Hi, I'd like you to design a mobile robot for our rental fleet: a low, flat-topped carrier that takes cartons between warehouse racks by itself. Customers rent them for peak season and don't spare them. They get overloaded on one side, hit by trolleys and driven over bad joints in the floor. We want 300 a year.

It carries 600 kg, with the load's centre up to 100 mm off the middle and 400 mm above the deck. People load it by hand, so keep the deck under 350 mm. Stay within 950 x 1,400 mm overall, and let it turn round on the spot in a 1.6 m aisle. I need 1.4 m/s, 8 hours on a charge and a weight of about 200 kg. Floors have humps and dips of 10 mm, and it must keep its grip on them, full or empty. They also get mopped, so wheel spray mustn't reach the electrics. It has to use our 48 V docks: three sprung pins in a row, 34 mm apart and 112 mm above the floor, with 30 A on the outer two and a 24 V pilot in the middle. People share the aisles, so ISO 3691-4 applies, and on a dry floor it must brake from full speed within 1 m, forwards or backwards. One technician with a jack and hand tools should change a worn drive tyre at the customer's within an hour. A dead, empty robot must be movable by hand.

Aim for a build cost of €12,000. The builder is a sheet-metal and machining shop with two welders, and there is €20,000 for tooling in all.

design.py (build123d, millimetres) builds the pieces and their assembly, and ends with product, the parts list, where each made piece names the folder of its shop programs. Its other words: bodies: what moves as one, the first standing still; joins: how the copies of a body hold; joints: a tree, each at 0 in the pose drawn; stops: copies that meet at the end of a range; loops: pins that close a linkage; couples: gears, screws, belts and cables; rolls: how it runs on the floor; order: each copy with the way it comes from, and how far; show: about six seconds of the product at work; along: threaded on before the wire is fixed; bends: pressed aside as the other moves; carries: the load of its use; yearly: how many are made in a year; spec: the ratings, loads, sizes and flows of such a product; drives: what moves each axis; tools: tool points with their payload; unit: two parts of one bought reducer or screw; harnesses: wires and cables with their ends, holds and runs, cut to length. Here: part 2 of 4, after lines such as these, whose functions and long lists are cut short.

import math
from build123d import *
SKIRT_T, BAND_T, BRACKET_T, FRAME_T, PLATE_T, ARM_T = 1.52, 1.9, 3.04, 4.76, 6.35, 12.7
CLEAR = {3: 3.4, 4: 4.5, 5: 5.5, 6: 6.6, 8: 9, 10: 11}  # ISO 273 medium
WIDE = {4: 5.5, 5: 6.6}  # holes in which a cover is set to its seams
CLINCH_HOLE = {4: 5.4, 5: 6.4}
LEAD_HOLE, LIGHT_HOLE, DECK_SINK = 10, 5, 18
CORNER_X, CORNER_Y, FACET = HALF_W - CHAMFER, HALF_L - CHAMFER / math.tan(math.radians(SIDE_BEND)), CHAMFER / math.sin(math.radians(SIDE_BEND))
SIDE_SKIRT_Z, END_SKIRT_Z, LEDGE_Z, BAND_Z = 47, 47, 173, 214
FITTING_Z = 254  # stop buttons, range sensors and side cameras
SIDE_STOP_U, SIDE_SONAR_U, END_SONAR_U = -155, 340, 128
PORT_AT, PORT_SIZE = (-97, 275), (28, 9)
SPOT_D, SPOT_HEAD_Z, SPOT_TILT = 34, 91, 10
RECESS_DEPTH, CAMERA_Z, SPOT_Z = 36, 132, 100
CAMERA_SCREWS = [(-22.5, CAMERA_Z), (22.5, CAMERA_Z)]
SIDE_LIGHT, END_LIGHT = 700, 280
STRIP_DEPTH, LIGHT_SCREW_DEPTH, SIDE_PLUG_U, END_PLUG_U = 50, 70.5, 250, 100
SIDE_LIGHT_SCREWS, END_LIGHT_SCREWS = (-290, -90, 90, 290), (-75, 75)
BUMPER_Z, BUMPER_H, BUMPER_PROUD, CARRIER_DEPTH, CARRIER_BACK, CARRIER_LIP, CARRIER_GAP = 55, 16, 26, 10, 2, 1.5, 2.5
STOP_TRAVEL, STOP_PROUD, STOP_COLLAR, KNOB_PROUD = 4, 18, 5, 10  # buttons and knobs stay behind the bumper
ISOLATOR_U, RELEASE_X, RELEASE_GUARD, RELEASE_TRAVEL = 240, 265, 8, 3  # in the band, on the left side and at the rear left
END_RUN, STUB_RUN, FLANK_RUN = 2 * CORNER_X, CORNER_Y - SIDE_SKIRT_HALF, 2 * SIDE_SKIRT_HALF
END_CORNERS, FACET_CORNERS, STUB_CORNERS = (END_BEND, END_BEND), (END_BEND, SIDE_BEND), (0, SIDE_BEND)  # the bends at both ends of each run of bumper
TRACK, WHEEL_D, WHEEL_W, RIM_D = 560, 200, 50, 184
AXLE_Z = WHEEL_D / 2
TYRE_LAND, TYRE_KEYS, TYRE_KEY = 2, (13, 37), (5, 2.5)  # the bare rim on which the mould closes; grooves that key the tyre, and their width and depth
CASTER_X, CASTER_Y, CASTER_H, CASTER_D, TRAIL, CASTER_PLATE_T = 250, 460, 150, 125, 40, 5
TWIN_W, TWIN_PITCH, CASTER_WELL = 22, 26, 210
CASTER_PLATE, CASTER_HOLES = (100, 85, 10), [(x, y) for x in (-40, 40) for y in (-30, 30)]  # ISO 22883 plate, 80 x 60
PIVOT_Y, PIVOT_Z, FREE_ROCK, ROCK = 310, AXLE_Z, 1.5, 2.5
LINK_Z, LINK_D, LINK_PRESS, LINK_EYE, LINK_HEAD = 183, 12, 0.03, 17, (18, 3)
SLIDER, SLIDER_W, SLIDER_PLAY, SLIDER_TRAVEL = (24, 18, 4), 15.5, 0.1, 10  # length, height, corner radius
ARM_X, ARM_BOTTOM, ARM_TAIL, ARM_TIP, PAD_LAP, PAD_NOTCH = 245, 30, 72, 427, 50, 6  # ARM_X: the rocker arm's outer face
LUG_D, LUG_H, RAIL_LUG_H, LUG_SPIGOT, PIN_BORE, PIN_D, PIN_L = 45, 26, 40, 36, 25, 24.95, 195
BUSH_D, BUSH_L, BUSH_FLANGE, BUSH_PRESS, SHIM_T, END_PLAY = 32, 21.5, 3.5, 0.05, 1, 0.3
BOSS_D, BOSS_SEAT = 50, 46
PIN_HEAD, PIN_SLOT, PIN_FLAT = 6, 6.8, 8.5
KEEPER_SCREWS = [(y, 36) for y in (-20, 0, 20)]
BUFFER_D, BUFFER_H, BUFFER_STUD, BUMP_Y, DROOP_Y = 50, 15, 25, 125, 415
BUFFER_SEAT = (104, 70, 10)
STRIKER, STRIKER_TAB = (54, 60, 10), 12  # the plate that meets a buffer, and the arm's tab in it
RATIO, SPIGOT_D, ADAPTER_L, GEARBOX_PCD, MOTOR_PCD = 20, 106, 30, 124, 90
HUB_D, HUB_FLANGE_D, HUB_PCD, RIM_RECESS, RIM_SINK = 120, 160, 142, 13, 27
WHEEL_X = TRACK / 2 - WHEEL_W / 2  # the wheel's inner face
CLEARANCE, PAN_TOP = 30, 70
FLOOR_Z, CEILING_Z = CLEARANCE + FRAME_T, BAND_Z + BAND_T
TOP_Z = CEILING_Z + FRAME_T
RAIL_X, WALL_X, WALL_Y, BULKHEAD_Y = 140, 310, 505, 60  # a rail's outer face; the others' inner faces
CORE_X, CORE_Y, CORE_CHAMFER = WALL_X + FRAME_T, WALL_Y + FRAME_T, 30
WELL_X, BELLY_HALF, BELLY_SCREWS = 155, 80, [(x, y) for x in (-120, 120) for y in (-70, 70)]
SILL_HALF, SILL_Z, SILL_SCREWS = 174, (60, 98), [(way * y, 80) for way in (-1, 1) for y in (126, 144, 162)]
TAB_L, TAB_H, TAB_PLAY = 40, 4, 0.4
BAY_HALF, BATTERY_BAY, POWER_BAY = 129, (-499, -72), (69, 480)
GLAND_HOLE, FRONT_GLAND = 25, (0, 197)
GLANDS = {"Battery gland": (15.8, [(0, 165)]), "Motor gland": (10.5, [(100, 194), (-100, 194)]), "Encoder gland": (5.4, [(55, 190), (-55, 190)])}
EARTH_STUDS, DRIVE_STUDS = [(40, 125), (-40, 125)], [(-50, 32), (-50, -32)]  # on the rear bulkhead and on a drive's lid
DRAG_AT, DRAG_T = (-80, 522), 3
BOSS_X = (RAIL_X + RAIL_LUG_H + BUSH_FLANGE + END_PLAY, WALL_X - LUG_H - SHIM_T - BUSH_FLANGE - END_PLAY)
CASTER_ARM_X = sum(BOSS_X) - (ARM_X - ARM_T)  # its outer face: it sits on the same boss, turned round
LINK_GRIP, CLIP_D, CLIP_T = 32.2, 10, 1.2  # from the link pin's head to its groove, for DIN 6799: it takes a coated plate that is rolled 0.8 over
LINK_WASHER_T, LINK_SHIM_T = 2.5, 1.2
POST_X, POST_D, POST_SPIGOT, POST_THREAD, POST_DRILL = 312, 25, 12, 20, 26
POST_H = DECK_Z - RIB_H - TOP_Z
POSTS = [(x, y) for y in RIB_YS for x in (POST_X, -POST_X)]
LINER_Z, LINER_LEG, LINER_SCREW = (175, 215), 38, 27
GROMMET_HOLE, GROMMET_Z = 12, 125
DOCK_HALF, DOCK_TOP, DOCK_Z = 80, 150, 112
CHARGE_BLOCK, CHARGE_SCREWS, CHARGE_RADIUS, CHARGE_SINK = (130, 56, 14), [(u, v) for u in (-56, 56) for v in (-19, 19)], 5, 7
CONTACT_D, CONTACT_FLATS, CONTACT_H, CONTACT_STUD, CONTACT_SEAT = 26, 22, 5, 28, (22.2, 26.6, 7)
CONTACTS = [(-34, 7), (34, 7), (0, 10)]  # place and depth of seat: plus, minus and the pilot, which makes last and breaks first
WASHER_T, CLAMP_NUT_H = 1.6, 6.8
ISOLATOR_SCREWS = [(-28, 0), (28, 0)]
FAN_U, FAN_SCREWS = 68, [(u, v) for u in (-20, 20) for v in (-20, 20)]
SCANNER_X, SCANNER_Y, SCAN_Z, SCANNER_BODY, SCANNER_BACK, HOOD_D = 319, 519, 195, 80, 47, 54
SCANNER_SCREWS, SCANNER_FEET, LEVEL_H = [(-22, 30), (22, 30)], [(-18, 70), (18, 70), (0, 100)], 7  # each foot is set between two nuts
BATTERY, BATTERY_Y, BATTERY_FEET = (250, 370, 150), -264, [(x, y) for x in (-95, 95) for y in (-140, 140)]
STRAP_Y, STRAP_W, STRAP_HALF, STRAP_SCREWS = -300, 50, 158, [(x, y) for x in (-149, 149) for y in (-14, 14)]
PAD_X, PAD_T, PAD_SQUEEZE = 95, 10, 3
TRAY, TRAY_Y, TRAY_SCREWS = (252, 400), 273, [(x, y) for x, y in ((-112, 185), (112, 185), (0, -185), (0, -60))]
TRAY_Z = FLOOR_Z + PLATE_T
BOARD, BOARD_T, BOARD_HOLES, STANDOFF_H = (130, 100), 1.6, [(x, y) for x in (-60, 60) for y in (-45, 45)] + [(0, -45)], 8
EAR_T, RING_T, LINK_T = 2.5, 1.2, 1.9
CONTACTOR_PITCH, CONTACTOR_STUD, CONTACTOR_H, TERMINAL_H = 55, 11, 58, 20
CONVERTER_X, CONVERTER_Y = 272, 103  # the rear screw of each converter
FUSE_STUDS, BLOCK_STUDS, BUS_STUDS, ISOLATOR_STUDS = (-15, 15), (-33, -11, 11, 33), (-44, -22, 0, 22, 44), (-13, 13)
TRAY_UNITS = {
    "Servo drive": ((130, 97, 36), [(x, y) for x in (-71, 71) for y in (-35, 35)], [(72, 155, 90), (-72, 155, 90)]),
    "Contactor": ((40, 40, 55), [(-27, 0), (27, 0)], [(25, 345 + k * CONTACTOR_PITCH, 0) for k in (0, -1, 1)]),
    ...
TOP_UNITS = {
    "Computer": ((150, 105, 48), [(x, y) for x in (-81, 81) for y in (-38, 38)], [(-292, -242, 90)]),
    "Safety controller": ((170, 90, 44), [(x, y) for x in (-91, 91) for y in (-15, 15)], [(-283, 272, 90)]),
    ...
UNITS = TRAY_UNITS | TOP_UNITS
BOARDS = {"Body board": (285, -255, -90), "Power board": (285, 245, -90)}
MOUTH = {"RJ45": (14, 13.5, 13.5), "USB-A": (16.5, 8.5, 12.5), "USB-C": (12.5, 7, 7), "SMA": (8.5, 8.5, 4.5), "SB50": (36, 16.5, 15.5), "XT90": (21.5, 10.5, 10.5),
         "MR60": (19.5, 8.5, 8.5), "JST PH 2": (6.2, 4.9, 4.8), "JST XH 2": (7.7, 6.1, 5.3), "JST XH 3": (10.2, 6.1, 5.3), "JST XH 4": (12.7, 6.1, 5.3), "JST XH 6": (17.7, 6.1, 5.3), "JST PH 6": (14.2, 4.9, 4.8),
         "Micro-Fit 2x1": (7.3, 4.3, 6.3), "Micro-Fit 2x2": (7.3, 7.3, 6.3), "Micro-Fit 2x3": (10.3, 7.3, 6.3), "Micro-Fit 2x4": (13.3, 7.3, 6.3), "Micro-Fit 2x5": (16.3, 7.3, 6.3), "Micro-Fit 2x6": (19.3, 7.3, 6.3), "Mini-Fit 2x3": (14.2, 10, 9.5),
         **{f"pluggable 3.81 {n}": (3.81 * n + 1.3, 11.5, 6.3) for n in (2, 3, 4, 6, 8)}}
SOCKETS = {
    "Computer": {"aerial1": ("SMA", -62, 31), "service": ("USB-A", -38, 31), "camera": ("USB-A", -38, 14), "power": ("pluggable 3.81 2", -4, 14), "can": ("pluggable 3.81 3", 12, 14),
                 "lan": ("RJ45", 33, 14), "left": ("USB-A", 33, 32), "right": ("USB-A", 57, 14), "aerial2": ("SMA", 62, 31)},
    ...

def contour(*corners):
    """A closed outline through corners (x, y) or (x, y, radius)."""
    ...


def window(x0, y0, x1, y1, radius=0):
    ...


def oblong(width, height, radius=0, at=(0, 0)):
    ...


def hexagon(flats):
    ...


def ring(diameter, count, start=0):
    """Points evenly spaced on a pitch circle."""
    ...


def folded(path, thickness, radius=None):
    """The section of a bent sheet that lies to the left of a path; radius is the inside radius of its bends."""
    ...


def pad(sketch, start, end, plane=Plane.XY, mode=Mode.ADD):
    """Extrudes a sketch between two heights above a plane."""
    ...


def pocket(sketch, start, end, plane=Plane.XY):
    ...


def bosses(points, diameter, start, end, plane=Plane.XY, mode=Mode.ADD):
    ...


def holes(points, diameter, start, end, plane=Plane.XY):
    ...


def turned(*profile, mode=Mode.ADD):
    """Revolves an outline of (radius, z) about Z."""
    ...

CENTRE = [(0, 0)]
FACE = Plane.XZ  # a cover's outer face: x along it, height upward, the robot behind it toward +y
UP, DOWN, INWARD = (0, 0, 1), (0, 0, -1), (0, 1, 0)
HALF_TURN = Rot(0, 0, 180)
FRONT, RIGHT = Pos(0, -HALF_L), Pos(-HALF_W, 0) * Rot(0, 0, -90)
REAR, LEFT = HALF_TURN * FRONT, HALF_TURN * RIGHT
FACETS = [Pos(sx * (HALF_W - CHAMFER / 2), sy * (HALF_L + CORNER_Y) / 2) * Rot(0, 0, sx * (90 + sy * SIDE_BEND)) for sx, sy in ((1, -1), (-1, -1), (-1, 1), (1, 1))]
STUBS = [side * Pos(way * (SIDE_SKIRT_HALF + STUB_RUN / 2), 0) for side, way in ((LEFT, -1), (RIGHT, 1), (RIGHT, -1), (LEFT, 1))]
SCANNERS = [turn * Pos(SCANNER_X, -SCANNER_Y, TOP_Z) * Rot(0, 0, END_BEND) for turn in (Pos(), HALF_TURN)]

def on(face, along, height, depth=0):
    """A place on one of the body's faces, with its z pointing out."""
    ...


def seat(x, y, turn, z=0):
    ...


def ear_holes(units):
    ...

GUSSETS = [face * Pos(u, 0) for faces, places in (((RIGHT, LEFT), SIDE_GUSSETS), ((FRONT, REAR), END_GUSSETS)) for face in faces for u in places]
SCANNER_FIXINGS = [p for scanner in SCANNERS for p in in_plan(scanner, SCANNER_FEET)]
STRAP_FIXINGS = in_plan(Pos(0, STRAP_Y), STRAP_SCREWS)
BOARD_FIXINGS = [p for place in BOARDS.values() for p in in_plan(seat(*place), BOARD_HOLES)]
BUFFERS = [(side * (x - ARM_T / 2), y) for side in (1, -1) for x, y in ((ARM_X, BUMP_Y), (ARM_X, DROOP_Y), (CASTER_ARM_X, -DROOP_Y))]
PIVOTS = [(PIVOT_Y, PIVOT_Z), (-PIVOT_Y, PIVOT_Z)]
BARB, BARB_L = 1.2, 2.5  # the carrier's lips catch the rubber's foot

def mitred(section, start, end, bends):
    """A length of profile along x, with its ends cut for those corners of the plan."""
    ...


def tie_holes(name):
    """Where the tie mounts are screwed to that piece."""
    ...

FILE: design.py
def make_deck_post():
    r, s, core = POST_D / 2, POST_SPIGOT / 2, 3.4
    with BuildPart() as post:
        turned((0, -TAB_H), (s - 0.5, -TAB_H), (s, 0.5 - TAB_H), (s, 0), (r, 0), (r, POST_H - 0.5), (r - 0.5, POST_H), (0, POST_H))
        floor = POST_H - POST_DRILL
        turned((0, POST_H), (4, POST_H), (4, POST_H - POST_THREAD), (core, POST_H - POST_THREAD), (core, floor), (0, floor - core / math.tan(math.radians(70))), mode=Mode.SUBTRACT)  # M8
    return post.part


# ================================================================ Rockers and wheels
def over_buffer(y):
    """The height of the face that the buffer there is bolted to."""
    return CEILING_Z - PLATE_T if y == BUMP_Y else CEILING_Z


def under_buffer(y):
    """The height above the axle of an arm's edge whose striker meets the buffer there at the end of its free travel."""
    return round(over_buffer(y) - BUFFER_H - PLATE_T - AXLE_Z - abs(abs(y) - PIVOT_Y) * math.sin(math.radians(FREE_ROCK)), 1)


def striker_tabs(*places):
    for y in places:
        pad(oblong(STRIKER_TAB, 2 * PLATE_T, at=(y, under_buffer(y))), 0, ARM_T)


def make_buffer_seat():
    """Welded under the top plate, where it spreads the load of a drive wheel's buffer."""
    with BuildPart() as plate:
        pad(oblong(*BUFFER_SEAT), 0, PLATE_T)
        holes(CENTRE, CLEAR[10], 0, PLATE_T)
        x, y = BUFFERS[0]
        with GridLocations(2 * (CONVERTER_X - x), 2 * (y - CONVERTER_Y), 2, 2):  # clear a converter's screw, whichever way the seat lies
            Hole(CLEAR[6] / 2)
    return plate.part


def make_buffer_striker():
    """Welded on an arm's edge, where it takes the buffer's whole face."""
    with BuildPart() as striker:
        pad(oblong(*STRIKER), 0, PLATE_T)
        pocket(oblong(ARM_T + 2 * TAB_PLAY, STRIKER_TAB + TAB_PLAY), 0, PLATE_T)
    return striker.part


def arm_nose(way):
    """The caster's end of an arm, from its top round to below the pivot; the caster pad is welded into the slot."""
    top, under, plate = under_buffer(DROOP_Y), CASTER_H - AXLE_Z, CASTER_Y - CASTER_PLATE[1] / 2
    corners = [(PIVOT_Y + 60, top, 0), (ARM_TIP, top, 5), (ARM_TIP, under + ARM_T, 0), (plate - PAD_LAP, under + ARM_T, 0), (plate - PAD_LAP, under - TAB_PLAY, 0),
               (plate - 5, under - TAB_PLAY, 0), (plate - 5, under - ARM_T, 0), (PIVOT_Y + 60, under - 25, 30), (PIVOT_Y + 25, -40, 30)]
    return [(way * y, z, r) for y, z, r in corners]


LINK_AT = (0, LINK_Z - AXLE_Z)


def make_rocker_arm():
    """About the drive axle."""
    crown, back = LINK_AT[1] + LINK_EYE, under_buffer(BUMP_Y)
    with BuildPart() as arm:
        pad(contour((-ARM_TAIL, ARM_BOTTOM - AXLE_Z, 55), (-ARM_TAIL, crown, 55), (30, crown, 30), (ARM_TAIL, back, 30), (PIVOT_Y, back), *arm_nose(1), (ARM_TAIL, ARM_BOTTOM - AXLE_Z, 60)), 0, ARM_T)
        striker_tabs(BUMP_Y, DROOP_Y)
        holes(CENTRE, SPIGOT_D, 0, ARM_T)
        chamfer(arm.edges().filter_by(GeomType.CIRCLE).filter_by(lambda e: abs(e.radius - SPIGOT_D / 2) < 0.01).sort_by(Axis.Z)[-1], 0.5)
        holes(ring(GEARBOX_PCD, 8, 22.5), CLEAR[6], 0, ARM_T)
        holes([(PIVOT_Y, 0)], BOSS_SEAT + 0.2, 0, ARM_T)
        holes([LINK_AT], LINK_D, 0, ARM_T)
        holes([(SIDE_PLUG_U, GROMMET_Z - AXLE_Z)], 40, 0, ARM_T)  # the side light's lead
    return arm.part


def make_caster_arm(stock=0):
    """About the drive axle; its tail reaches over the gearbox and holds the slider. The blank has stock in bore and slot."""
    length, height, radius = SLIDER
    top, bottom, tail = LINK_AT[1] + LINK_EYE, LINK_AT[1] - LINK_EYE, length / 2 + SLIDER_TRAVEL + 9
    with BuildPart() as arm:
        pad(contour((-40, bottom, 30), (tail, bottom, 8), (tail, top - 3, 8), (-10, top), *arm_nose(-1), (30 - PIVOT_Y, -40, 30)), 0, ARM_T)
        striker_tabs(-DROOP_Y)
        holes([(-PIVOT_Y, 0)], BOSS_SEAT + 0.2 - 2 * stock, 0, ARM_T)
        pocket(oblong(length + 2 * (SLIDER_TRAVEL - stock), height - 2 * stock, radius, LINK_AT), 0, ARM_T)
    return arm.part


def make_link_slider():
    length, height, radius = SLIDER
    with BuildPart() as slider:
        pad(oblong(length, height - SLIDER_PLAY, radius), 0, SLIDER_W)
        holes(CENTRE, LINK_D, 0, SLIDER_W)
    return slider.part


LINK_JOURNAL, LINK_L = LINK_D - 0.05, LINK_GRIP + 5


def make_link_pin():
    """z = 0 is the underside of the head; it is pressed into the rocker arm, and the slider turns on its journal."""
    (head, height), seat, r, groove = LINK_HEAD, (LINK_D + LINK_PRESS) / 2, LINK_JOURNAL / 2, -LINK_GRIP - CLIP_T - 0.1
    with BuildPart() as pin:
        turned((0, height), (head / 2, height), (head / 2, 0), (seat, 0), (seat, 1 - ARM_T), (r, -ARM_T), (r, -LINK_GRIP), (CLIP_D / 2, -LINK_GRIP), (CLIP_D / 2, groove), (r, groove),
               (r, 1 - LINK_L), (r - 1, -LINK_L), (0, -LINK_L))
    return pin.part


def make_rocker_boss():
    """z = 0 is the shoulder that the arm is welded against."""
    z0, z1 = (x - (ARM_X - ARM_T) for x in BOSS_X)
    r, s, b = BOSS_D / 2, BOSS_SEAT / 2, BUSH_D / 2
    with BuildPart() as boss:
        turned((b, z0), (r, z0), (r, 0), (s, 0), (s, z1), (b, z1))
        ends = boss.edges().filter_by(GeomType.CIRCLE).group_by(Axis.Z)
        chamfer(ends[0] + ends[-1], 1)
    return boss.part


def caster_pad(arm_x, way):
    """It laps toward the pivot, where its notch locates it on the arm."""
    width, length, radius = CASTER_PLATE
    lap = PAD_LAP + PAD_NOTCH
    with BuildPart() as plate:
        pad(oblong(width, length + lap, radius, (0, way * lap / 2)), 0, ARM_T)
        pocket(oblong(ARM_T + TAB_PLAY, 2 * PAD_NOTCH, at=(arm_x - ARM_T / 2 - CASTER_X, way * (length / 2 + lap))), 0, ARM_T)
        holes(CASTER_HOLES, 8, 0, ARM_T)
    return plate.part


def make_front_caster_pad():
    return caster_pad(CASTER_ARM_X, 1)


def make_rear_caster_pad():
    return caster_pad(ARM_X, -1)


def make_pivot_pin():
    """z = 0 is the outer end; the keeper sits in the slot."""
    with BuildPart() as pin:
        Cylinder(PIN_D / 2, PIN_L, align=(Align.CENTER, Align.CENTER, Align.MAX))
        chamfer(pin.edges().filter_by(GeomType.CIRCLE), 1)
        pocket(window(-PIN_D, PIN_FLAT, PIN_D, PIN_D), -PIN_HEAD - PIN_SLOT, -PIN_HEAD)
    return pin.part


def make_pin_keeper():
    with BuildPart() as keeper:
        pad(window(-29, PIN_FLAT + 0.5, 29, 47, 4), 0, PLATE_T)
        holes(KEEPER_SCREWS, CLEAR[4], 0, PLATE_T)
    return keeper.part


def tyre_keys(mode):
    (width, depth), r = TYRE_KEY, RIM_D / 2
    for z in TYRE_KEYS:
        turned((r - depth, z - width / 2), (r, z - width / 2), (r, z + width / 2), (r - depth, z + width / 2), mode=mode)


def make_wheel_rim():
    bore, recess, dish, r, web = HUB_D / 2, HUB_FLANGE_D / 2 + 1, HUB_FLANGE_D / 2, RIM_D / 2, WHEEL_W - RIM_SINK
    with BuildPart() as rim:
        turned((recess, 0), (r, 0), (r, WHEEL_W), (dish, WHEEL_W), (dish, web), (bore + 1, web), (bore, web - 1), (bore, RIM_RECESS + 1), (bore + 1, RIM_RECESS), (recess, RIM_RECESS))
        tyre_keys(Mode.SUBTRACT)
        with Locations((0, 0, WHEEL_W)), PolarLocations(HUB_PCD / 2, 8):
            Hole(CLEAR[8] / 2)
    return rim.part


def make_tyre():
    with BuildPart() as tyre:
        turned((RIM_D / 2, TYRE_LAND), (WHEEL_D / 2, TYRE_LAND, 3), (WHEEL_D / 2, WHEEL_W - TYRE_LAND, 3), (RIM_D / 2, WHEEL_W - TYRE_LAND))
        tyre_keys(Mode.ADD)
    return tyre.part


# ================================================================ Carriers of the electrics
def make_power_tray():
    with BuildPart() as tray:
        pad(oblong(*TRAY, 10), 0, PLATE_T)
        holes(TRAY_SCREWS, CLEAR[4], 0, PLATE_T)
        holes([(x, y - TRAY_Y) for x, y in ear_holes(TRAY_UNITS)] + tie_holes("Power tray"), 4, 0, PLATE_T)
    return tray.part


def make_battery_strap():
    """z = 0 is the top plate; the strap dips into the bay and squeezes two foam pads onto the battery."""
    dip, leg = FLOOR_Z + BATTERY[2] + PAD_T - PAD_SQUEEZE - TOP_Z, BAY_HALF - 4
    with BuildPart() as strap:
        pad(folded([(-STRAP_HALF, 0), (-leg, 0), (-leg, dip), (leg, dip), (leg, 0), (STRAP_HALF, 0)], BRACKET_T), -STRAP_W / 2, STRAP_W / 2, FACE)
        holes(STRAP_SCREWS, WIDE[4], 0, BRACKET_T)
    return strap.part


def make_battery_pad():
    with BuildPart() as foam:
        pad(oblong(40, STRAP_W - 6, 3), 0, PAD_T)
    return foam.part


def make_scanner_bracket():
    """About the scanner's axis, on the top plate; three studs level it."""
    foot = SCANNER_FEET[2][1] + 9
    with BuildPart() as bracket:
        pad(folded([(SCANNER_BACK, 38), (SCANNER_BACK, LEVEL_H), (foot, LEVEL_H)], BRACKET_T, 4), -32, 32, Plane.YZ)
        for way in (-1, 1):
            pocket(contour((way * 32, foot - 30), (way * 32, foot), (way * 10, foot)), LEVEL_H, LEVEL_H + BRACKET_T)
        holes(SCANNER_SCREWS, CLEAR[5], -SCANNER_BACK - BRACKET_T, -SCANNER_BACK, FACE)
        holes(SCANNER_FEET, CLEAR[5], LEVEL_H, LEVEL_H + BRACKET_T)
    return bracket.part


def make_contactor_link():
    pitch = CONTACTOR_PITCH - 2 * CONTACTOR_STUD
    with BuildPart() as link:
        pad(oblong(16, pitch + 16, 5), 0, LINK_T)
        holes([(0, -pitch / 2), (0, pitch / 2)], CLEAR[5], 0, LINK_T)
    return link.part


def make_charging_block():
    width, height, thickness = CHARGE_BLOCK
    with BuildPart() as block:
        pad(oblong(width, height, CHARGE_RADIUS), 0, thickness)
        for u, depth in CONTACTS:  # the contacts lie below the face, where no flat steel bridges them
            pocket(oblong(*CONTACT_SEAT, (u, 0)), thickness - depth, thickness)
            holes([(u, 0)], CLEAR[8], 0, thickness)
        with Locations(*((u, v, thickness) for u, v in CHARGE_SCREWS)):
            CounterBoreHole(CLEAR[4] / 2, 5, CHARGE_SINK)
    return block.part


def make_charging_contact():
    """z = 0 is the underside of the head. Its flats take the torque; one nut clamps it in the block, and a second the cable's lug on the first."""
    r = CONTACT_D / 2
    with BuildPart() as contact:
        turned((0, CONTACT_H), (r - 1, CONTACT_H), (r, CONTACT_H - 1), (r, 0), (4, 0), (4, 1 - CONTACT_STUD), (3, -CONTACT_STUD), (0, -CONTACT_STUD))
        for way in (-1, 1):
            pocket(window(way * CONTACT_FLATS / 2, -r, way * CONTACT_D, r), 0, CONTACT_H)
    return contact.part


def circuit_board():
    with BuildPart() as board:
        pad(oblong(*BOARD), 0, BOARD_T)
        holes(BOARD_HOLES, 3.2, 0, BOARD_T)
    return board.part


def make_body_board():
    return circuit_board()


def make_power_board():
    return circuit_board()


# ================================================================ Bought: drive units and casters
# Gear teeth, windings and the bearings of motors and casters are left out
def motor_section():
    """80 mm square with its corners cut back for the flange screws."""
    corner = [(40, 24, 3), (24, 24, 6), (24, 40, 3)]
    return contour(*((x * c - y * s, x * s + y * c, r) for c, s in ((1, 0), (0, 1), (-1, 0), (0, -1)) for x, y, r in corner))


MOTOR_L, BRAKE_L, ENCODER_L, MOTOR_LEAD, ENCODER_LEAD = 105, 38, 24, (48, -94), (42, -155)  # leads: distance from the axis, place along it


def make_motor_stator():
    """80 mm servo flange: 70 pilot, 90 bolt circle. z = 0 is the flange's face."""
    with BuildPart() as stator:
        pad(oblong(80, 80, 9), -8, 0)
        pad(motor_section(), -MOTOR_L, -8)
        bosses(CENTRE, 69.97, 0, 3)
        pad(window(-16, 39, 16, 56, 3), MOTOR_LEAD[1] - 10, MOTOR_LEAD[1] + 10)
        holes(ring(MOTOR_PCD, 4, 45), CLEAR[6], -8, 0)
        holes(CENTRE, 20.1, -MOTOR_L, 3)
        holes(CENTRE, 46, -88, -18)
    return stator.part


def make_motor_brake():
    with BuildPart() as brake:
        pad(motor_section(), -MOTOR_L - BRAKE_L, -MOTOR_L)
        holes(CENTRE, 14, -MOTOR_L - BRAKE_L, -MOTOR_L)
        holes(CENTRE, 56, -MOTOR_L - 8, -MOTOR_L)
    return brake.part


def make_motor_encoder():
    front = -MOTOR_L - BRAKE_L
    with BuildPart() as encoder:
        turned((0, front), (36, front), (36, front - ENCODER_L, 4), (0, front - ENCODER_L))
        pad(window(-16, 28, 16, 47, 3), ENCODER_LEAD[1] - 7, ENCODER_LEAD[1] + 7)
        holes(CENTRE, 40, front - 16, front)
    return encoder.part


def make_motor_rotor():
    """Shaft 19 with an ISO 773 key of 6, magnets, brake disc and code disc."""
    with BuildPart() as rotor:
        turned((0, 35), (9, 35), (9.5, 34.5), (9.5, 3), (10, 3), (10, -18.2), (22.5, -18.2), (22.5, -87.8), (10, -87.8), (10, -107), (27, -107), (27, -112), (6, -112),
               (6, -152), (17, -152), (17, -154), (0, -154))
        pad(window(-3, 8, 3, 12), 8, 33)
    return rotor.part


def make_gearbox_housing():
    """z = 0 is the face that lies on the rocker arm."""
    spigot = SPIGOT_D / 2 - 0.025
    with BuildPart() as housing:
        turned((35, -ADAPTER_L), (spigot - 1, -ADAPTER_L), (spigot, 1 - ADAPTER_L), (spigot, 0), (69, 0), (69, 9), (42.5, 9), (42.5, 20), (40, 20), (40, 51), (42.5, 51), (42.5, 54),
               (32, 54), (32, 11.5), (15, 11.5), (15, 10.1), (18.05, 10.1), (18.05, -25.1), (15, -25.1), (15, 3.5 - ADAPTER_L), (35, 3.5 - ADAPTER_L))
        holes(ring(GEARBOX_PCD, 8, 22.5), 6, 0, 9)
        holes(ring(MOTOR_PCD, 4, 45), 6, -ADAPTER_L, 15 - ADAPTER_L)
    return housing.part


def make_gearbox_input():
    with BuildPart() as sun:
        turned((9.5, -25), (18, -25), (18, 10), (6, 10), (6, 32), (0, 32), (0, 6), (9.5, 6))
        pocket(window(-3, 8, 3, 12.3), -25, 6)
    return sun.part


def make_gearbox_hub():
    r = HUB_D / 2 - 0.025
    with BuildPart() as hub:
        turned((50, 11), (HUB_FLANGE_D / 2, 11), (HUB_FLANGE_D / 2, 23), (r, 23), (r, 61), (r - 1, 62), (0, 62), (0, 33), (6.5, 33), (6.5, 12), (31, 12), (31, 55), (50, 55),
               (50, 41), (47.5, 41), (47.5, 30), (50, 30))
        holes(ring(HUB_PCD, 8), 8, 11, 23)
    return hub.part


def sleeve(bore, outside, length):
    with BuildPart() as tube:
        turned((bore / 2, 0), (outside / 2, 0), (outside / 2, length), (bore / 2, length))
    return tube.part


def make_hub_bearing_inner():  # 71816, 80 x 100 x 10
    return sleeve(80, 89.9, 10)


def make_hub_bearing_outer():
    return sleeve(90, 100, 10)


def make_hub_seal():
    return sleeve(85.1, 100, 7)


def make_pivot_shim():  # DIN 988; one of 0.5 to 1.5 is chosen to set the rocker's end play
    return sleeve(PIN_BORE + 0.1, 35, SHIM_T)


def make_link_shim():  # DIN 988; one of 0.1 to 1.8 is chosen to leave the slider 0.2 to 0.5 of end play
    return sleeve(LINK_D + 0.1, 18, LINK_SHIM_T)


def make_pivot_bush():  # ISO 2795, flanged
    outside = (BUSH_D + BUSH_PRESS) / 2
    with BuildPart() as bush:
        turned((PIN_BORE / 2, BUSH_FLANGE - 0.5), (PIN_BORE / 2 + 0.5, BUSH_FLANGE), (19.5, BUSH_FLANGE), (19.5, 0), (outside, 0), (outside, 1 - BUSH_L), (BUSH_D / 2 - 0.4, -BUSH_L), (PIN_BORE / 2, -BUSH_L))
    return bush.part


def make_rocker_buffer():
    with BuildPart() as buffer:
        turned((0, BUFFER_STUD), (5, BUFFER_STUD), (5, 0), (BUFFER_D / 2, 0), (BUFFER_D / 2, -BUFFER_H), (0, -BUFFER_H))
    return buffer.part


def make_caster_plate():
    """z = 0 is the mounting face."""
    with BuildPart() as plate:
        pad(oblong(*CASTER_PLATE), -CASTER_PLATE_T, 0)
        turned((0, -CASTER_PLATE_T), (36, -CASTER_PLATE_T), (36, -13, 3), (10, -13), (10, -21.2), (15, -21.2), (15, -25), (0, -25))
        holes(CASTER_HOLES, CLEAR[8], -CASTER_PLATE_T, 0)
    return plate.part


def make_caster_fork():
    axle, inside, leg = CASTER_D / 2 - CASTER_H, TWIN_PITCH - 1, 4
    with BuildPart() as fork:
        turned((10.05, -13.1), (39, -13.1, 3), (39, -21.1), (10.05, -21.1))
        for x in (-inside - leg, inside):
            pad(contour((-24, -20), (TRAIL - 14, axle - 15, 12), (TRAIL + 18, axle - 15, 12), (24, -20)), x, x + leg, Plane.YZ)
        shaft = Plane.YZ.shift_origin((0, TRAIL, axle))
        bosses(CENTRE, 15, -inside, inside, shaft)
        bosses(CENTRE, 20, -1, 1, shaft)
        for x in (-inside - leg - 2, inside + leg):
            bosses(CENTRE, 18, x, x + 2, shaft)
    return fork.part


def make_caster_wheel():
    """One of a caster's two wheels, which roll against each other as it swivels."""
    hub, side = TWIN_PITCH / 2 - 1.1, TWIN_W / 2
    half = [(7.55, hub, 0), (18, hub, 0), (20, 5, 2), (44, 5, 2), (48, side, 0), (CASTER_D / 2, side, 4)]
    with BuildPart() as wheel:
        turned(*half, *((r, -z, f) for r, z, f in half[::-1]))
    return wheel.part


# ================================================================ Bought: supply and controls
def socket(plug, at, plane):
    """The mouth of a socket, sunk into the face that the plane lies on; the larger ones show their contacts."""
    width, height, depth = MOUTH[plug]
    pocket(oblong(width, height, at=at), -depth, 0, plane)
    if plug in ("RJ45", "USB-A", "SMA", "SB50", "XT90"):
        pad(oblong(width - 7, 1.5, at=at), -depth, -1, plane)


def case(name, fins=0):
    """A unit's case on a plate with ears, its cooling fins and its sockets."""
    (length, width, height), ears, _ = UNITS[name]
    pad(oblong(2 * ears[-1][0] + 11, width, 3), 0, EAR_T)
    pad(oblong(length, width, 2), EAR_T, height)
    holes(ears, CLEAR[4], 0, EAR_T)
    for k in range(fins):
        pocket(oblong(4, width, at=(8 * (k - (fins - 1) / 2), 0)), height - 6, height)
    for plug, u, v in SOCKETS.get(name, {}).values():
        socket(plug, (u, v), Plane.XY.offset(height) if name in TRAY_UNITS else FACE.offset(width / 2))


def cased(name, fins=0):
    with BuildPart() as unit:
        case(name, fins)
    return unit.part


def make_computer():
    return cased("Computer", 17)


def make_safety_controller():
    return cased("Safety controller")


def make_network_switch():
    return cased("Network switch")


def make_inertial_unit():
    return cased("Inertial unit")


def make_converter(volts):
    return cased(f"Converter {volts} V", 7)


def make_standby_pack():
    return cased("Standby pack")


def terminals(points, height, plane=Plane.XY):
    """M5 studs on collars."""
    bosses(points, 11, height - 3, height, plane)
    bosses(points, 5, height, height + 10, plane)


DRIVE_STUD_H = UNITS["Servo drive"][0][2] + 3


def make_servo_drive():
    """Its case has two earth studs, one for the motor and one for the frame."""
    with BuildPart() as drive:
        case("Servo drive")
        terminals(DRIVE_STUDS, DRIVE_STUD_H)
    return drive.part


def make_contactor():
    (diameter, _, height), ears, _ = UNITS["Contactor"]
    with BuildPart() as contactor:
        pad(oblong(2 * ears[-1][0] + 11, 16, 5), 0, EAR_T)
        turned((0, 0), (diameter / 2, 0), (diameter / 2, height, 2), (0, height))
        holes(ears, CLEAR[4], 0, EAR_T)
        terminals([(0, -CONTACTOR_STUD), (0, CONTACTOR_STUD)], CONTACTOR_H)
        pad(oblong(30, 2), height, CONTACTOR_H + 10)
    return contactor.part


def make_fuse():
    with BuildPart() as fuse:
        case("Main fuse")
        terminals([(x, 0) for x in FUSE_STUDS], TERMINAL_H)
        pad(oblong(14, 12, 1), TERMINAL_H - 3, TERMINAL_H + 4)
    return fuse.part


def make_fuse_block():
    """The third stud feeds the other three, each through a fuse under a lid."""
    with BuildPart() as block:
        case("Fuse block")
        terminals([(x, 0) for x in BLOCK_STUDS], TERMINAL_H)
        pad(window(-41, -14, 41, -8, 1), TERMINAL_H - 3, TERMINAL_H + 12)
    return block.part


def make_terminal_cap():
    """z = 0 is the underside of the nut that it grips."""
    with BuildPart() as cap:
        turned((4.5, 0.5), (5.5, 0.5), (5.5, 12, 2), (0, 12), (0, 10.5), (4.5, 10.5))
    return cap.part


def make_bus_bar():
    with BuildPart() as bar:
        case("Bus bar")
        terminals([(x, 0) for x in BUS_STUDS], TERMINAL_H)
    return bar.part

ISOLATOR_DEPTH = 33


def make_isolator():
    """z = 0 lies on the inside of the band."""
    with BuildPart() as switch:
        pad(oblong(70, 54, 8), 3 - ISOLATOR_DEPTH, 0)
        holes(ISOLATOR_SCREWS, 5, -14, 0)
        holes(CENTRE, 12.1, -15, 0)
        holes(CENTRE, 24, -15, -9)
        terminals([(0, v) for v in ISOLATOR_STUDS], ISOLATOR_DEPTH, Plane.XY.reverse())
    return switch.part


def make_isolator_knob():
    with BuildPart() as knob:
        turned((0, -14.9), (11.5, -14.9), (11.5, -9.1), (6, -9.1), (6, 0.1), (17, 0.1), (17, 5, 2), (0, 5))
        pad(oblong(9, 32, 3), 3, BAND_T + KNOB_PROUD)
    return knob.part


BATTERY_PLUG, BATTERY_BUS = (70, 90, BATTERY[2] + 12), (-60, 130)


def make_battery():
    width, length, height = BATTERY
    with BuildPart() as battery:
        pad(oblong(width, length, 8), 0, height)
        chamfer(battery.edges().group_by(Axis.Z)[-1], 2)
        bosses(BATTERY_FEET, 20, -4, 0)
        pad(oblong(56, 40, 3, (BATTERY_PLUG[0], BATTERY_PLUG[1] - 20)), height, height + 24)
        socket("SB50", (0, 0), Plane(BATTERY_PLUG, (1, 0, 0), (0, 1, 0)))
        socket("Micro-Fit 2x3", BATTERY_BUS, Plane.XY.offset(height))
        for y in (-130, 30):  # handles
            pad(folded([(-55, height), (-55, height + 20), (55, height + 20), (55, height)], 6), -y - 8, -y + 8, FACE)
    return battery.part


SCANNER_H, SCANNER_LEADS = 52, [(-12, 45), (12, 45)]


def make_scanner():
    """Head down: z = 0 is the top plate, and the hood hangs through it into the waist."""
    beam = SCAN_Z - TOP_Z
    with BuildPart() as scanner:
        pad(oblong(SCANNER_BODY, SCANNER_BODY, 6, (0, SCANNER_BACK - SCANNER_BODY / 2)), 2, SCANNER_H)
        holes(SCANNER_SCREWS, 5, -SCANNER_BACK, 10 - SCANNER_BACK, FACE)
        turned((0, 2), (HOOD_D / 2, 2), (HOOD_D / 2, beam + 14), (HOOD_D / 2 - 5, beam - 15, 3), (0, beam - 15))
    return scanner.part


def make_depth_camera():
    """z = 0 is its back."""
    with BuildPart() as camera:
        pad(oblong(90, 25, 11), 0, 25)
        holes([(-32, 0), (-17, 0), (8, 0), (33, 0)], 9, 24, 25)
        holes([(u, 0) for u, _ in CAMERA_SCREWS], 3, 0, 6)
        socket("USB-C", (0, 0), Plane.XY.reverse())
    return camera.part


def make_fan():
    with BuildPart() as fan:
        pad(oblong(50, 50, 4), 0, 15)
        holes(CENTRE, 47, 0, 15)
        bosses(CENTRE, 22, 2, 15)
        with Locations((0, 0, 8.5)), PolarLocations(17, 7):
            Box(14, 11, 1, rotation=(40, 0, 0))
        holes(FAN_SCREWS, 4, 0, 15)
    return fan.part


# ================================================================ Bought: fittings in the covers
BARREL_L, STOP_L = 26, 36


def barrel(plug, length=BARREL_L):
    """The M22 x 1 body of a panel fitting, with its socket at the back. z = 0 is the panel's face."""
    turned((0, 0), (11, 0), (11, -14), (10, -15), (10, -length), (0, -length))
    socket(plug, (0, 0), Plane.XY.reverse().offset(length))


def make_stop_switch():
    with BuildPart() as switch:
        barrel("JST XH 6", STOP_L)
        turned((0, 0), (19, 0), (19, 2), (14, STOP_COLLAR), (0, STOP_COLLAR))
        holes(CENTRE, 14.1, -8, STOP_COLLAR)
    return switch.part


def make_stop_mushroom():
    under = STOP_COLLAR + STOP_TRAVEL
    with BuildPart() as mushroom:
        turned((0, STOP_TRAVEL - 8), (7, STOP_TRAVEL - 8), (7, under), (15, under), (15, STOP_PROUD - 2, 4), (5, STOP_PROUD), (0, STOP_PROUD))
    return mushroom.part


def make_release_switch():  # its collar guards the button against knocks
    with BuildPart() as switch:
        barrel("Micro-Fit 2x5", STOP_L)
        turned((0, 0), (14, 0), (14, RELEASE_GUARD, 1), (0, RELEASE_GUARD))
        holes(CENTRE, 20.2, 1, RELEASE_GUARD)
        holes(CENTRE, 14.1, -8, 1)
    return switch.part


def make_release_knob():
    under = 1 + RELEASE_TRAVEL
    with BuildPart() as knob:
        turned((0, RELEASE_TRAVEL - 8), (7, RELEASE_TRAVEL - 8), (7, under), (10, under), (10, RELEASE_GUARD - 1, 1), (0, RELEASE_GUARD - 1))
    return knob.part


AERIAL_L = 18


def make_aerial():  # hangs in the open waist, above the scanners' plane
    with BuildPart() as aerial:
        barrel("SMA", AERIAL_L)
        turned((0, 0), (20, 0), (18, 10, 4), (0, 10))
    return aerial.part


def make_range_sensor():
    with BuildPart() as sensor:
        barrel("JST XH 3")
        turned((0, 0), (12.5, 0), (12.5, 1), (10.5, 3), (8, 3), (8, 2), (0, 2))
    return sensor.part


def make_side_camera():
    with BuildPart() as camera:
        barrel("USB-C")
        turned((0, 0), (13.5, 0), (13.5, 1.5), (12.5, 2.5), (10, 2.5), (10, 0.5), (0, 0.5))
    return camera.part


def make_side_camera_lens():
    with BuildPart() as lens:
        turned((0, 0.5), (10, 0.5), (10, 1.5), (4, 2.3), (0, 2.3))
    return lens.part


def make_push_button(plug):
    with BuildPart() as button:
        barrel(plug)
        turned((0, 0), (14, 0), (14, 1.5), (12.5, 3), (10.5, 3), (10.5, 2), (10, 2), (10, 3.5, 1), (0, 3.5))
    return button.part


def make_spot_lamp():
    """Its head hangs over the recess's lower edge and looks down at the floor."""
    neck = SKIRT_T + RECESS_DEPTH + 3.5
    head = Plane(Pos(0, SPOT_HEAD_Z - SPOT_Z, neck) * Rot(SPOT_TILT, 0, 0))
    with BuildPart() as lamp:
        barrel("JST XH 2")
        turned((0, 0), (13, 0), (13, neck - 6, 3), (7, neck - 6), (7, neck + 4), (0, neck + 4))
        bosses(CENTRE, SPOT_D, 0, 9, head)
        holes(CENTRE, SPOT_D - 6, 7.5, 9, head)
    return lamp.part


def make_sounder():
    with BuildPart() as sounder:
        barrel("JST XH 2")
        turned((0, 0), (14, 0), (14, 6, 2), (0, 6))
        holes(CENTRE + ring(13, 6), 3, 4, 6)
    return sounder.part


PORT_DEPTH = 18


def make_service_port():
    """A USB socket under a rubber cap; two barbs catch behind the panel."""
    width, height = PORT_SIZE
    with BuildPart() as port:
        pad(oblong(width + 5, height + 3, 3), 0, 2)
        pad(oblong(width - 0.2, height - 0.2, 2), -PORT_DEPTH, 0)
        for way in (-1, 1):
            pad(contour((way * (width / 2 - 0.2), -BAND_T), (way * (width / 2 + 0.4), -BAND_T), (way * (width / 2 - 0.2), -BAND_T - 5)), -2, 2, FACE)
    return port.part


STRIP_SOCKET_H = 8


def light_strip(length, plug):
    with BuildPart() as strip:
        pad(oblong(length - 10, 14), 0, 4)
        pad(oblong(9, 7, at=(plug, 0)), -STRIP_SOCKET_H, 0)
        socket("JST PH 2", (0, 0), Plane((plug, 0, -STRIP_SOCKET_H), (1, 0, 0), DOWN))
    return strip.part


def make_side_light_strip():
    return light_strip(SIDE_LIGHT, SIDE_PLUG_U)


def make_end_light_strip():
    return light_strip(END_LIGHT, END_PLUG_U)


EDGE_GROOVE = 5  # clears the carrier's screw heads


def edge_length(run, bends):
    foot, neck = BUMPER_H / 2 - CARRIER_LIP, BUMPER_H / 2 - CARRIER_LIP - BARB
    half = [(-EDGE_GROOVE, 4.3, 0), (-CARRIER_BACK, 4.3, 0), (-CARRIER_BACK, foot, 0), (BARB_L - CARRIER_DEPTH, foot, 0), (BARB_L - CARRIER_DEPTH, neck, 0), (-BUMPER_PROUD, neck, 4.5)]
    with BuildPart() as rubber:
        mitred(contour(*half, *((y, -z, r) for y, z, r in half[::-1])), -run / 2, run / 2, bends)
    return rubber.part


def make_bumper_edge():
    """A pressure-sensitive rubber edge round one end and along one side, mitred and bonded by its supplier; about the middle of its back."""
    home = FRONT.inverse()
    lengths = [edge_length(END_RUN, END_CORNERS), *(home * facet * Rot(0, turn, 0) * edge_length(FACET, FACET_CORNERS) for facet, turn in zip(FACETS, (0, 180))),
               *(home * stub * Rot(0, turn, 0) * edge_length(STUB_RUN, STUB_CORNERS) for stub, turn in zip(STUBS, (180, 0))), home * LEFT * edge_length(FLANK_RUN, (0, 0))]
    with BuildPart() as edge:
        add(lengths)
        socket("JST PH 2", (0, 0), Plane((0, -EDGE_GROOVE, 0), (1, 0, 0), INWARD))
    return edge.part


# ================================================================ Bought: fasteners and cable fittings
def shank(d, length):
    return [(d / 2, 0.1 * d - length), (0.4 * d, -length), (0, -length)]


def make_cap_screw(d, length):  # ISO 4762
    head, key = {3: (5.5, 2.5), 6: (10, 5), 8: (13, 6)}[d]
    with BuildPart() as screw:
        turned((0, d), (head / 2 - 0.08 * d, d), (head / 2, 0.9 * d), (head / 2, 0), (d / 2, 0), *shank(d, length))
        pocket(hexagon(key), 0.45 * d, d)
    return screw.part


def make_button_screw(d, length):  # ISO 7380
    head, height, key = {4: (7.6, 2.2, 2.5), 5: (9.5, 2.75, 3)}[d]
    with BuildPart() as screw:
        turned((0, height), (0.22 * head, height), (0.45 * head, 0.4 * height), (head / 2, 0.15 * height), (head / 2, 0), (d / 2, 0), *shank(d, length))
        pocket(hexagon(key), 0.4 * height, height)
    return screw.part


def make_deck_screw():  # ISO 10642 M8x40
    with BuildPart() as screw:
        turned((0, 0), (8.96, 0), (4, -4.96), *shank(8, 40))
        pocket(hexagon(5), -3.5, 0)
    return screw.part


def make_nut(d, flats, height, top=0):
    """top: the height over the nylon insert of an ISO 10511 nut."""
    corner, c = flats / math.sqrt(3), 0.06 * flats if top else 0.6
    with BuildPart() as nut:
        turned((d / 2, 0), (flats / 2 - 0.05, 0), (corner + 0.05, c), (corner + 0.05, height - c), (flats / 2 - 0.05, height), (d / 2, height))
        pad(hexagon(flats), 0, height, mode=Mode.INTERSECT)
        if top:
            turned((d / 2, height), (0.47 * flats, height), (0.47 * flats, top - c), (0.4 * flats, top), (d / 2, top))
    return nut.part


def make_clinch_nut(d):
    body = {4: 7.9, 5: 8.7}[d]
    with BuildPart() as nut:
        turned((d / 2, -0.9), (CLINCH_HOLE[d] / 2, -0.9), (CLINCH_HOLE[d] / 2, 0), (body / 2, 0), (body / 2, 2), (d / 2, 2))
    return nut.part


def make_link_clip():  # DIN 6799
    with BuildPart() as clip:
        bosses(CENTRE, 20, 0, CLIP_T)
        holes(CENTRE, CLIP_D, 0, CLIP_T)
        pocket(window(-4.2, -CLIP_D, 4.2, 0), 0, CLIP_T)
    return clip.part


def make_clinch_stud(d, length):
    with BuildPart() as stud:
        turned((0, 0), (d / 2, 0), (d / 2, length - 0.12 * d), (0.38 * d, length), (0, length))
    return stud.part


def make_board_standoff():
    with BuildPart() as standoff:
        pad(hexagon(5.5), 0, STANDOFF_H)
        bosses(CENTRE, 3, -5, 0)
        holes(CENTRE, 3, STANDOFF_H - 6, STANDOFF_H)
    return standoff.part


def make_grommet():
    """Split; a pair of them holds a side light's lead straight through the rocker's hole."""
    r, bore = GROMMET_HOLE / 2, 1.7
    with BuildPart() as grommet:
        turned((bore, -2.5), (r - 0.3, -2.5), (r + 0.8, 0), (r, 0), (r, FRAME_T), (r + 2, FRAME_T), (r + 2, FRAME_T + 2, 1), (bore, FRAME_T + 2))
    return grommet.part


def make_gland(name):
    """Split, so that it closes round a finished lead; z = 0 is the bulkhead's face in the tunnel."""
    r, bore = GLAND_HOLE / 2, GLANDS[name][0] / 2
    with BuildPart() as gland:
        turned((bore, -3), (r - 0.3, -3), (r + 0.8, 0), (r, 0), (r, BRACKET_T), (r + 3, BRACKET_T), (r + 3, BRACKET_T + 3, 1), (bore, BRACKET_T + 3))
    return gland.part


def make_drag_strap():
    """z = 0 is the pan's underside; its tail lies on the floor."""
    floor = DRAG_T - CLEARANCE
    with BuildPart() as strap:
        pad(folded([(70, floor), (50, floor), (14, 0), (-12, 0)], DRAG_T, 8), -12.5, 12.5, Plane.YZ)
        holes(CENTRE, CLEAR[5], -DRAG_T, 0)
    return strap.part


def make_lead_bush():
    """Lines the hole for a bumper's lead through pan, skirt and carrier; z = 0 is the pan's inner face."""
    r, bore, tip = LEAD_HOLE / 2, 3.9, -FRAME_T - SKIRT_T - CARRIER_BACK
    with BuildPart() as bush:
        turned((bore, tip), (r - 0.4, tip), (r - 0.1, -FRAME_T), (r + 0.25, 1 - FRAME_T), (r + 0.25, 0), (r + 2, 0), (r + 2, 2, 1), (bore, 2))
    return bush.part


def make_edge_guard(length):
    """A rubber channel on a plate's edge, where wires pass; the plate lies toward +y."""
    with BuildPart() as guard:
        pad(window(-1.5, -1.5, 5, FRAME_T + 1.5, 1), -length / 2, length / 2, Plane.YZ)
        pocket(window(0, 0, 5, FRAME_T), -length / 2, length / 2, Plane.YZ)
    return guard.part


MOUNT_H, TIE_SCREW = 5, [(0, 11)]


def make_tie_mount():
    """The bundle lies along x on the bridge, and the tie passes under it; the screw sits in an ear beside it."""
    with BuildPart() as mount:
        pad(window(-7, -7, 7, 16, 2), 0, 1.5)
        pad(oblong(10, 7), 1.5, MOUNT_H)
        pocket(oblong(5.5, 7), 1.5, 3.5)
        bosses(TIE_SCREW, 9, 1.5, EAR_T)
        holes(TIE_SCREW, CLEAR[4], 0, EAR_T)
    return mount.part


# ================================================================ Where the copies go
SIDES = (1, -1)  # left, right
EAST, WEST, AHEAD, ASTERN = (1, 0, 0), (-1, 0, 0), (0, -1, 0), (0, 1, 0)
OVER = Rot(180, 0, 0)
ENDS, FLANKS = (FRONT, REAR), (RIGHT, LEFT)


def across(side, x, y=0, z=AXLE_Z):
    """A place on a cross axis, with its z pointing out of that side and its y up."""
    return Plane((side * x, y, z), (0, side, 0), (side, 0, 0)).location


def lengthwise(side, inner, thickness, y=0, z=0):
    """A plate that stands along the robot, with its inner face that far from the middle."""
    return Plane((inner if side > 0 else -inner - thickness, y, z), (0, 1, 0), (1, 0, 0)).location


def edgewise(place, thickness):
    """A plate that stands square to one of the body's faces, with its x pointing inward and its y up."""
    return place * Plane.YZ.offset(-thickness / 2).location


def level(points, z):
    return [Pos(x, y, z) for x, y in points]


def pattern(places, points, z):
    return [place * Pos(x, y, z) for place in places for x, y in points]


def both(place):
    return [place, HALF_TURN * place]


GEARBOXES = [across(side, ARM_X) for side in SIDES]
MOTORS = [across(side, ARM_X - ADAPTER_L) for side in SIDES]
WHEELS = [across(side, WHEEL_X) for side in SIDES]
HINGES = [(side, y) for side in SIDES for y, _ in PIVOTS]  # on each side the rocker's, then the caster arm's
KEEPERS = [across(side, CORE_X, y, PIVOT_Z) for side, y in HINGES]
LINKS = [across(side, ARM_X, 0, LINK_Z) for side in SIDES]
CASTERS = [Pos(side * CASTER_X, y, CASTER_H) for y in (-CASTER_Y, CASTER_Y) for side in SIDES]
CASTER_PADS = [place * turn for place, turn in zip(CASTERS, 2 * [Pos(), Pos(0, 0, ARM_T) * Rot(0, 180, 0)])]
DOCK, ISOLATOR, RELEASE = on(REAR, 0, DOCK_Z, SKIRT_T), on(LEFT, ISOLATOR_U, FITTING_Z, BAND_T), on(REAR, -RELEASE_X, FITTING_Z)
END_WALLS, BULKHEADS = both(on(Pos(0, -WALL_Y), 0, 0)), both(on(Pos(0, -BULKHEAD_Y), 0, 0))
RECESS_BACK = SKIRT_T + RECESS_DEPTH
LINERS = [Pos(sx * CORE_X, sy * CORE_Y, sum(LINER_Z) / 2) * Rot(0, 0, turn) for sx, sy, turn in ((1, -1, 0), (1, 1, 90), (-1, 1, 180), (-1, -1, 270))]
LIGHT_FIXINGS = [face * Pos(u, LIGHT_SCREW_DEPTH, LEDGE_Z) for faces, screws in ((FLANKS, SIDE_LIGHT_SCREWS), (ENDS, END_LIGHT_SCREWS)) for face in faces for u in screws]

# Tie mounts: the main loom's four arms on the top plate meet over the axle and drop into the bays; the heavy leads lie on the tray
LANE_X, LANE_YS, DROP_Y, DROP_Z, END_DROP_X, HEAVY_Y = 168, (130, 245, 370, 445), 215, 180, 35, 352
TOP_TIES = {f"{end}{hand}{k + 1}": (side * LANE_X, way * y, 90 * side) for end, way in (("f", -1), ("r", 1)) for hand, side in zip("lr", SIDES) for k, y in enumerate(LANE_YS)}
TOP_TIES |= {tie + hand: (side * x, side * y, 90 - 90 * side) for tie, x, y in (("m", 60, 0), ("c", 205, 0), ("s", 295, SIDE_STOP_U), ("e", 85, 513)) for hand, side in zip("lr", SIDES)}
TOP_TIES |= {"heavy1": (285, HEAVY_Y, 0), "heavy2": (210, HEAVY_Y, 0), "aux": (295, 158, 0)}
TRAY_TIES = {"fork": (0, 195, 90), "fused1": (-15, 420, 90), "fused2": (75, 420, -90), "return": (-108, 436, -90)}
# Each tie: the copy that its mount is screwed to, and its place
TIES = {tie: (base, seat(*place, z)) for base, z, ties in (("Power tray-1", TRAY_Z, TRAY_TIES), ("Top plate-1", TOP_Z, TOP_TIES)) for tie, place in ties.items()}
for n, (hand, side) in enumerate(zip("lr", SIDES), 1):
    TIES |= {tie + hand: (f"Rail-{n}", Plane((side * (RAIL_X - FRAME_T), *at), (0, 0, side), (-side, 0, 0)).location) for tie, at in (("b", (DROP_Y, DROP_Z)), ("h", (HEAVY_Y, 160)))}
TIES |= {tie: (f"End wall-{n}", wall * seat(-END_DROP_X, DROP_Z, 90) * OVER) for n, (tie, wall) in enumerate(zip(("nose", "tail"), END_WALLS), 1)}
# Rubber lines each edge of the top plate that a branch goes over, and the end walls' windows
BAY_EDGES = [(BAY_HALF, DROP_Y - 10, -90), (-BAY_HALF, DROP_Y - 10, 90), (BAY_HALF, HEAVY_Y, -90), (END_DROP_X + 10, POWER_BAY[1], 0), (-END_DROP_X - 10, BATTERY_BAY[0], 180), (0, BATTERY_BAY[1], 0)]

AT = {name: [seat(*place, TRAY_Z if name in TRAY_UNITS else TOP_Z) for place in places] for name, (_, _, places) in UNITS.items()}
AT |= {name: [seat(*place, TOP_Z + STANDOFF_H)] for name, place in BOARDS.items()}
AT |= {
    "Base pan": [Pos(0, 0, CLEARANCE)],
    "Top plate": [Pos(0, 0, CEILING_Z)],
    "Rail": [lengthwise(side, RAIL_X - FRAME_T, FRAME_T) for side in SIDES],
    "Side wall": [lengthwise(side, WALL_X, FRAME_T) for side in SIDES],
    "Sill": [across(side, CORE_X, 0, 0) for side in SIDES],
    "Sill screw": [across(side, CORE_X + FRAME_T, y, z) for side in SIDES for y, z in SILL_SCREWS],
    "End wall": END_WALLS,
    "Bulkhead": BULKHEADS[:1],
    "Rear bulkhead": BULKHEADS[1:],
    "Earth stud": [BULKHEADS[1] * Pos(-x, z) for x, z in EARTH_STUDS],
    **{name: [BULKHEADS[1] * Pos(-x, z) for x, z in places] for name, (_, places) in GLANDS.items()},
    "Splash wall": [turn * lengthwise(side, RAIL_X - BRACKET_T, BRACKET_T) for turn in (HALF_TURN, Pos()) for side in SIDES],
    "Belly cover": [Pos(0, 0, CLEARANCE - SKIRT_T)],
    "Belly screw": [place * OVER for place in level(BELLY_SCREWS, CLEARANCE - SKIRT_T)],
    "Drag strap": [Pos(*DRAG_AT, CLEARANCE)],
    "Drag screw": [Pos(*DRAG_AT, CLEARANCE - DRAG_T) * OVER],
    "Pivot lug": [across(side, WALL_X, y, PIVOT_Z) * OVER for side, y in HINGES],
    "Rail lug": [across(side, RAIL_X, y, PIVOT_Z) for side, y in HINGES],
    "Deck post": level(POSTS, TOP_Z),
    "Band gusset": [edgewise(place * Pos(0, 0, TOP_Z), FRAME_T) for place in GUSSETS],
    "Rocker arm": [lengthwise(side, ARM_X - ARM_T, ARM_T, 0, AXLE_Z) for side in SIDES],
    "Caster arm": [lengthwise(side, CASTER_ARM_X - ARM_T, ARM_T, 0, AXLE_Z) for side in SIDES],
    "Rocker boss": [place for side in SIDES for place in (across(side, ARM_X - ARM_T, PIVOT_Y, PIVOT_Z), across(side, CASTER_ARM_X, -PIVOT_Y, PIVOT_Z) * OVER)],
    "Front caster pad": CASTER_PADS[:2],
    "Rear caster pad": CASTER_PADS[2:],
    "Buffer striker": [Pos(x, y, AXLE_Z + under_buffer(y)) for x, y in BUFFERS],
    "Link pin": LINKS,
    "Link slider": pattern(LINKS, CENTRE, -ARM_T - SLIDER_W - END_PLAY / 2),
    "Link shim": pattern(LINKS, CENTRE, LINK_WASHER_T - LINK_GRIP),
    "Link washer": pattern(LINKS, CENTRE, -LINK_GRIP),
    "Link clip": pattern(LINKS, CENTRE, -LINK_GRIP - CLIP_T),
    "Pivot bush": [place for side, y in HINGES for place in (across(side, BOSS_X[0], y, PIVOT_Z) * OVER, across(side, BOSS_X[1], y, PIVOT_Z))],
    "Pivot pin": pattern(KEEPERS, CENTRE, (PLATE_T + PIN_SLOT) / 2 + PIN_HEAD),
    "Pin keeper": KEEPERS,
    "Keeper screw": pattern(KEEPERS, KEEPER_SCREWS, PLATE_T),
    "Pivot shim": [across(side, WALL_X - LUG_H - SHIM_T, y, PIVOT_Z) for side, y in HINGES],
    "Buffer seat": [Pos(x, y, over_buffer(y)) for x, y in BUFFERS if y == BUMP_Y],
    "Rocker buffer": [Pos(x, y, over_buffer(y)) for x, y in BUFFERS],
    "Buffer nut": level(BUFFERS, TOP_Z),
    **dict.fromkeys(("Gearbox housing", "Gearbox input", "Gearbox hub"), GEARBOXES),
    **dict.fromkeys(("Hub bearing inner", "Hub bearing outer"), [place * Pos(0, 0, z) for place in GEARBOXES for z in (20, 41)]),
    "Hub seal": pattern(GEARBOXES, CENTRE, 12),
    "Gearbox screw": [place * OVER for place in pattern(GEARBOXES, ring(GEARBOX_PCD, 8, 22.5), -ARM_T)],
    **dict.fromkeys(("Motor stator", "Motor rotor", "Motor brake"), MOTORS),
    "Motor encoder": [motor * Rot(0, 0, 90 * side) for motor, side in zip(MOTORS, SIDES)],  # its cap is turned to have the outlet ahead
    "Motor screw": [place * OVER for place in pattern(MOTORS, ring(MOTOR_PCD, 4, 45), -8)],
    **dict.fromkeys(("Wheel rim", "Tyre"), WHEELS),
    "Wheel screw": pattern(WHEELS, ring(HUB_PCD, 8), WHEEL_W - RIM_SINK),
    **dict.fromkeys(("Caster plate", "Caster fork"), CASTERS),
    "Caster wheel": [place * across(1, way * TWIN_PITCH / 2, TRAIL, CASTER_D / 2 - CASTER_H) for place in CASTERS for way in SIDES],
    "Caster screw": [place * OVER for place in pattern(CASTERS, CASTER_HOLES, -CASTER_PLATE_T)],
    "Battery": [Pos(0, BATTERY_Y, FLOOR_Z)],
    "Battery pad": [Pos(side * PAD_X, STRAP_Y, FLOOR_Z + BATTERY[2] - PAD_SQUEEZE) for side in SIDES],
    "Battery strap": [Pos(0, STRAP_Y, TOP_Z)],
    "Strap screw": level(STRAP_FIXINGS, TOP_Z + BRACKET_T),
    "Power tray": [Pos(0, TRAY_Y, FLOOR_Z)],
    "Tray screw": pattern([Pos(0, TRAY_Y)], TRAY_SCREWS, TRAY_Z),
    "Unit screw": level(ear_holes(TRAY_UNITS), TRAY_Z + EAR_T) + level(ear_holes(TOP_UNITS), TOP_Z + EAR_T),
    "Contactor link": pattern(AT["Contactor"][:1], [(0, -CONTACTOR_PITCH / 2), (0, CONTACTOR_PITCH / 2)], CONTACTOR_H),
    **dict.fromkeys(("Isolator", "Isolator knob"), [ISOLATOR]),
    "Isolator screw": pattern([ISOLATOR], ISOLATOR_SCREWS, BAND_T),
    "Charging block": [DOCK],
    "Charging contact": [DOCK * Pos(u, 0, CHARGE_BLOCK[2] - depth) for u, depth in CONTACTS],
    **{name: [DOCK * Pos(u, 0, -z) * OVER for u, _ in CONTACTS] for name, z in (("Contact washer", 0), ("Clamp nut", WASHER_T), ("Contact nut", WASHER_T + CLAMP_NUT_H + RING_T))},
    **dict.fromkeys(("Release switch", "Release knob"), [RELEASE]),
    "Charging screw": pattern([DOCK], CHARGE_SCREWS, CHARGE_BLOCK[2] - CHARGE_SINK),
    "Board standoff": level(BOARD_FIXINGS, TOP_Z),
    "Board screw": level(BOARD_FIXINGS, TOP_Z + STANDOFF_H + BOARD_T),
    **dict.fromkeys(("Scanner", "Scanner bracket"), SCANNERS),
    "Scanner screw": [on(place, u, z, SCANNER_BACK + BRACKET_T) * OVER for place in SCANNERS for u, z in SCANNER_SCREWS],
    "Levelling stud": level(SCANNER_FIXINGS, CEILING_Z),
    "Levelling nut": [place * OVER for place in level(SCANNER_FIXINGS, TOP_Z + LEVEL_H)],
    "Bracket nut": level(SCANNER_FIXINGS, TOP_Z + LEVEL_H + BRACKET_T),
    "Tie mount": [place for _, place in TIES.values()],
    "Tie screw": pattern([place for _, place in TIES.values()], TIE_SCREW, EAR_T),
    "Grommet": [place for side in SIDES for place in (across(side, RAIL_X, SIDE_PLUG_U, GROMMET_Z) * OVER, across(side, WALL_X, SIDE_PLUG_U, GROMMET_Z))],
    "Lead bush": [on(end, 0, BUMPER_Z, SKIRT_T + FRAME_T) * OVER for end in ENDS],
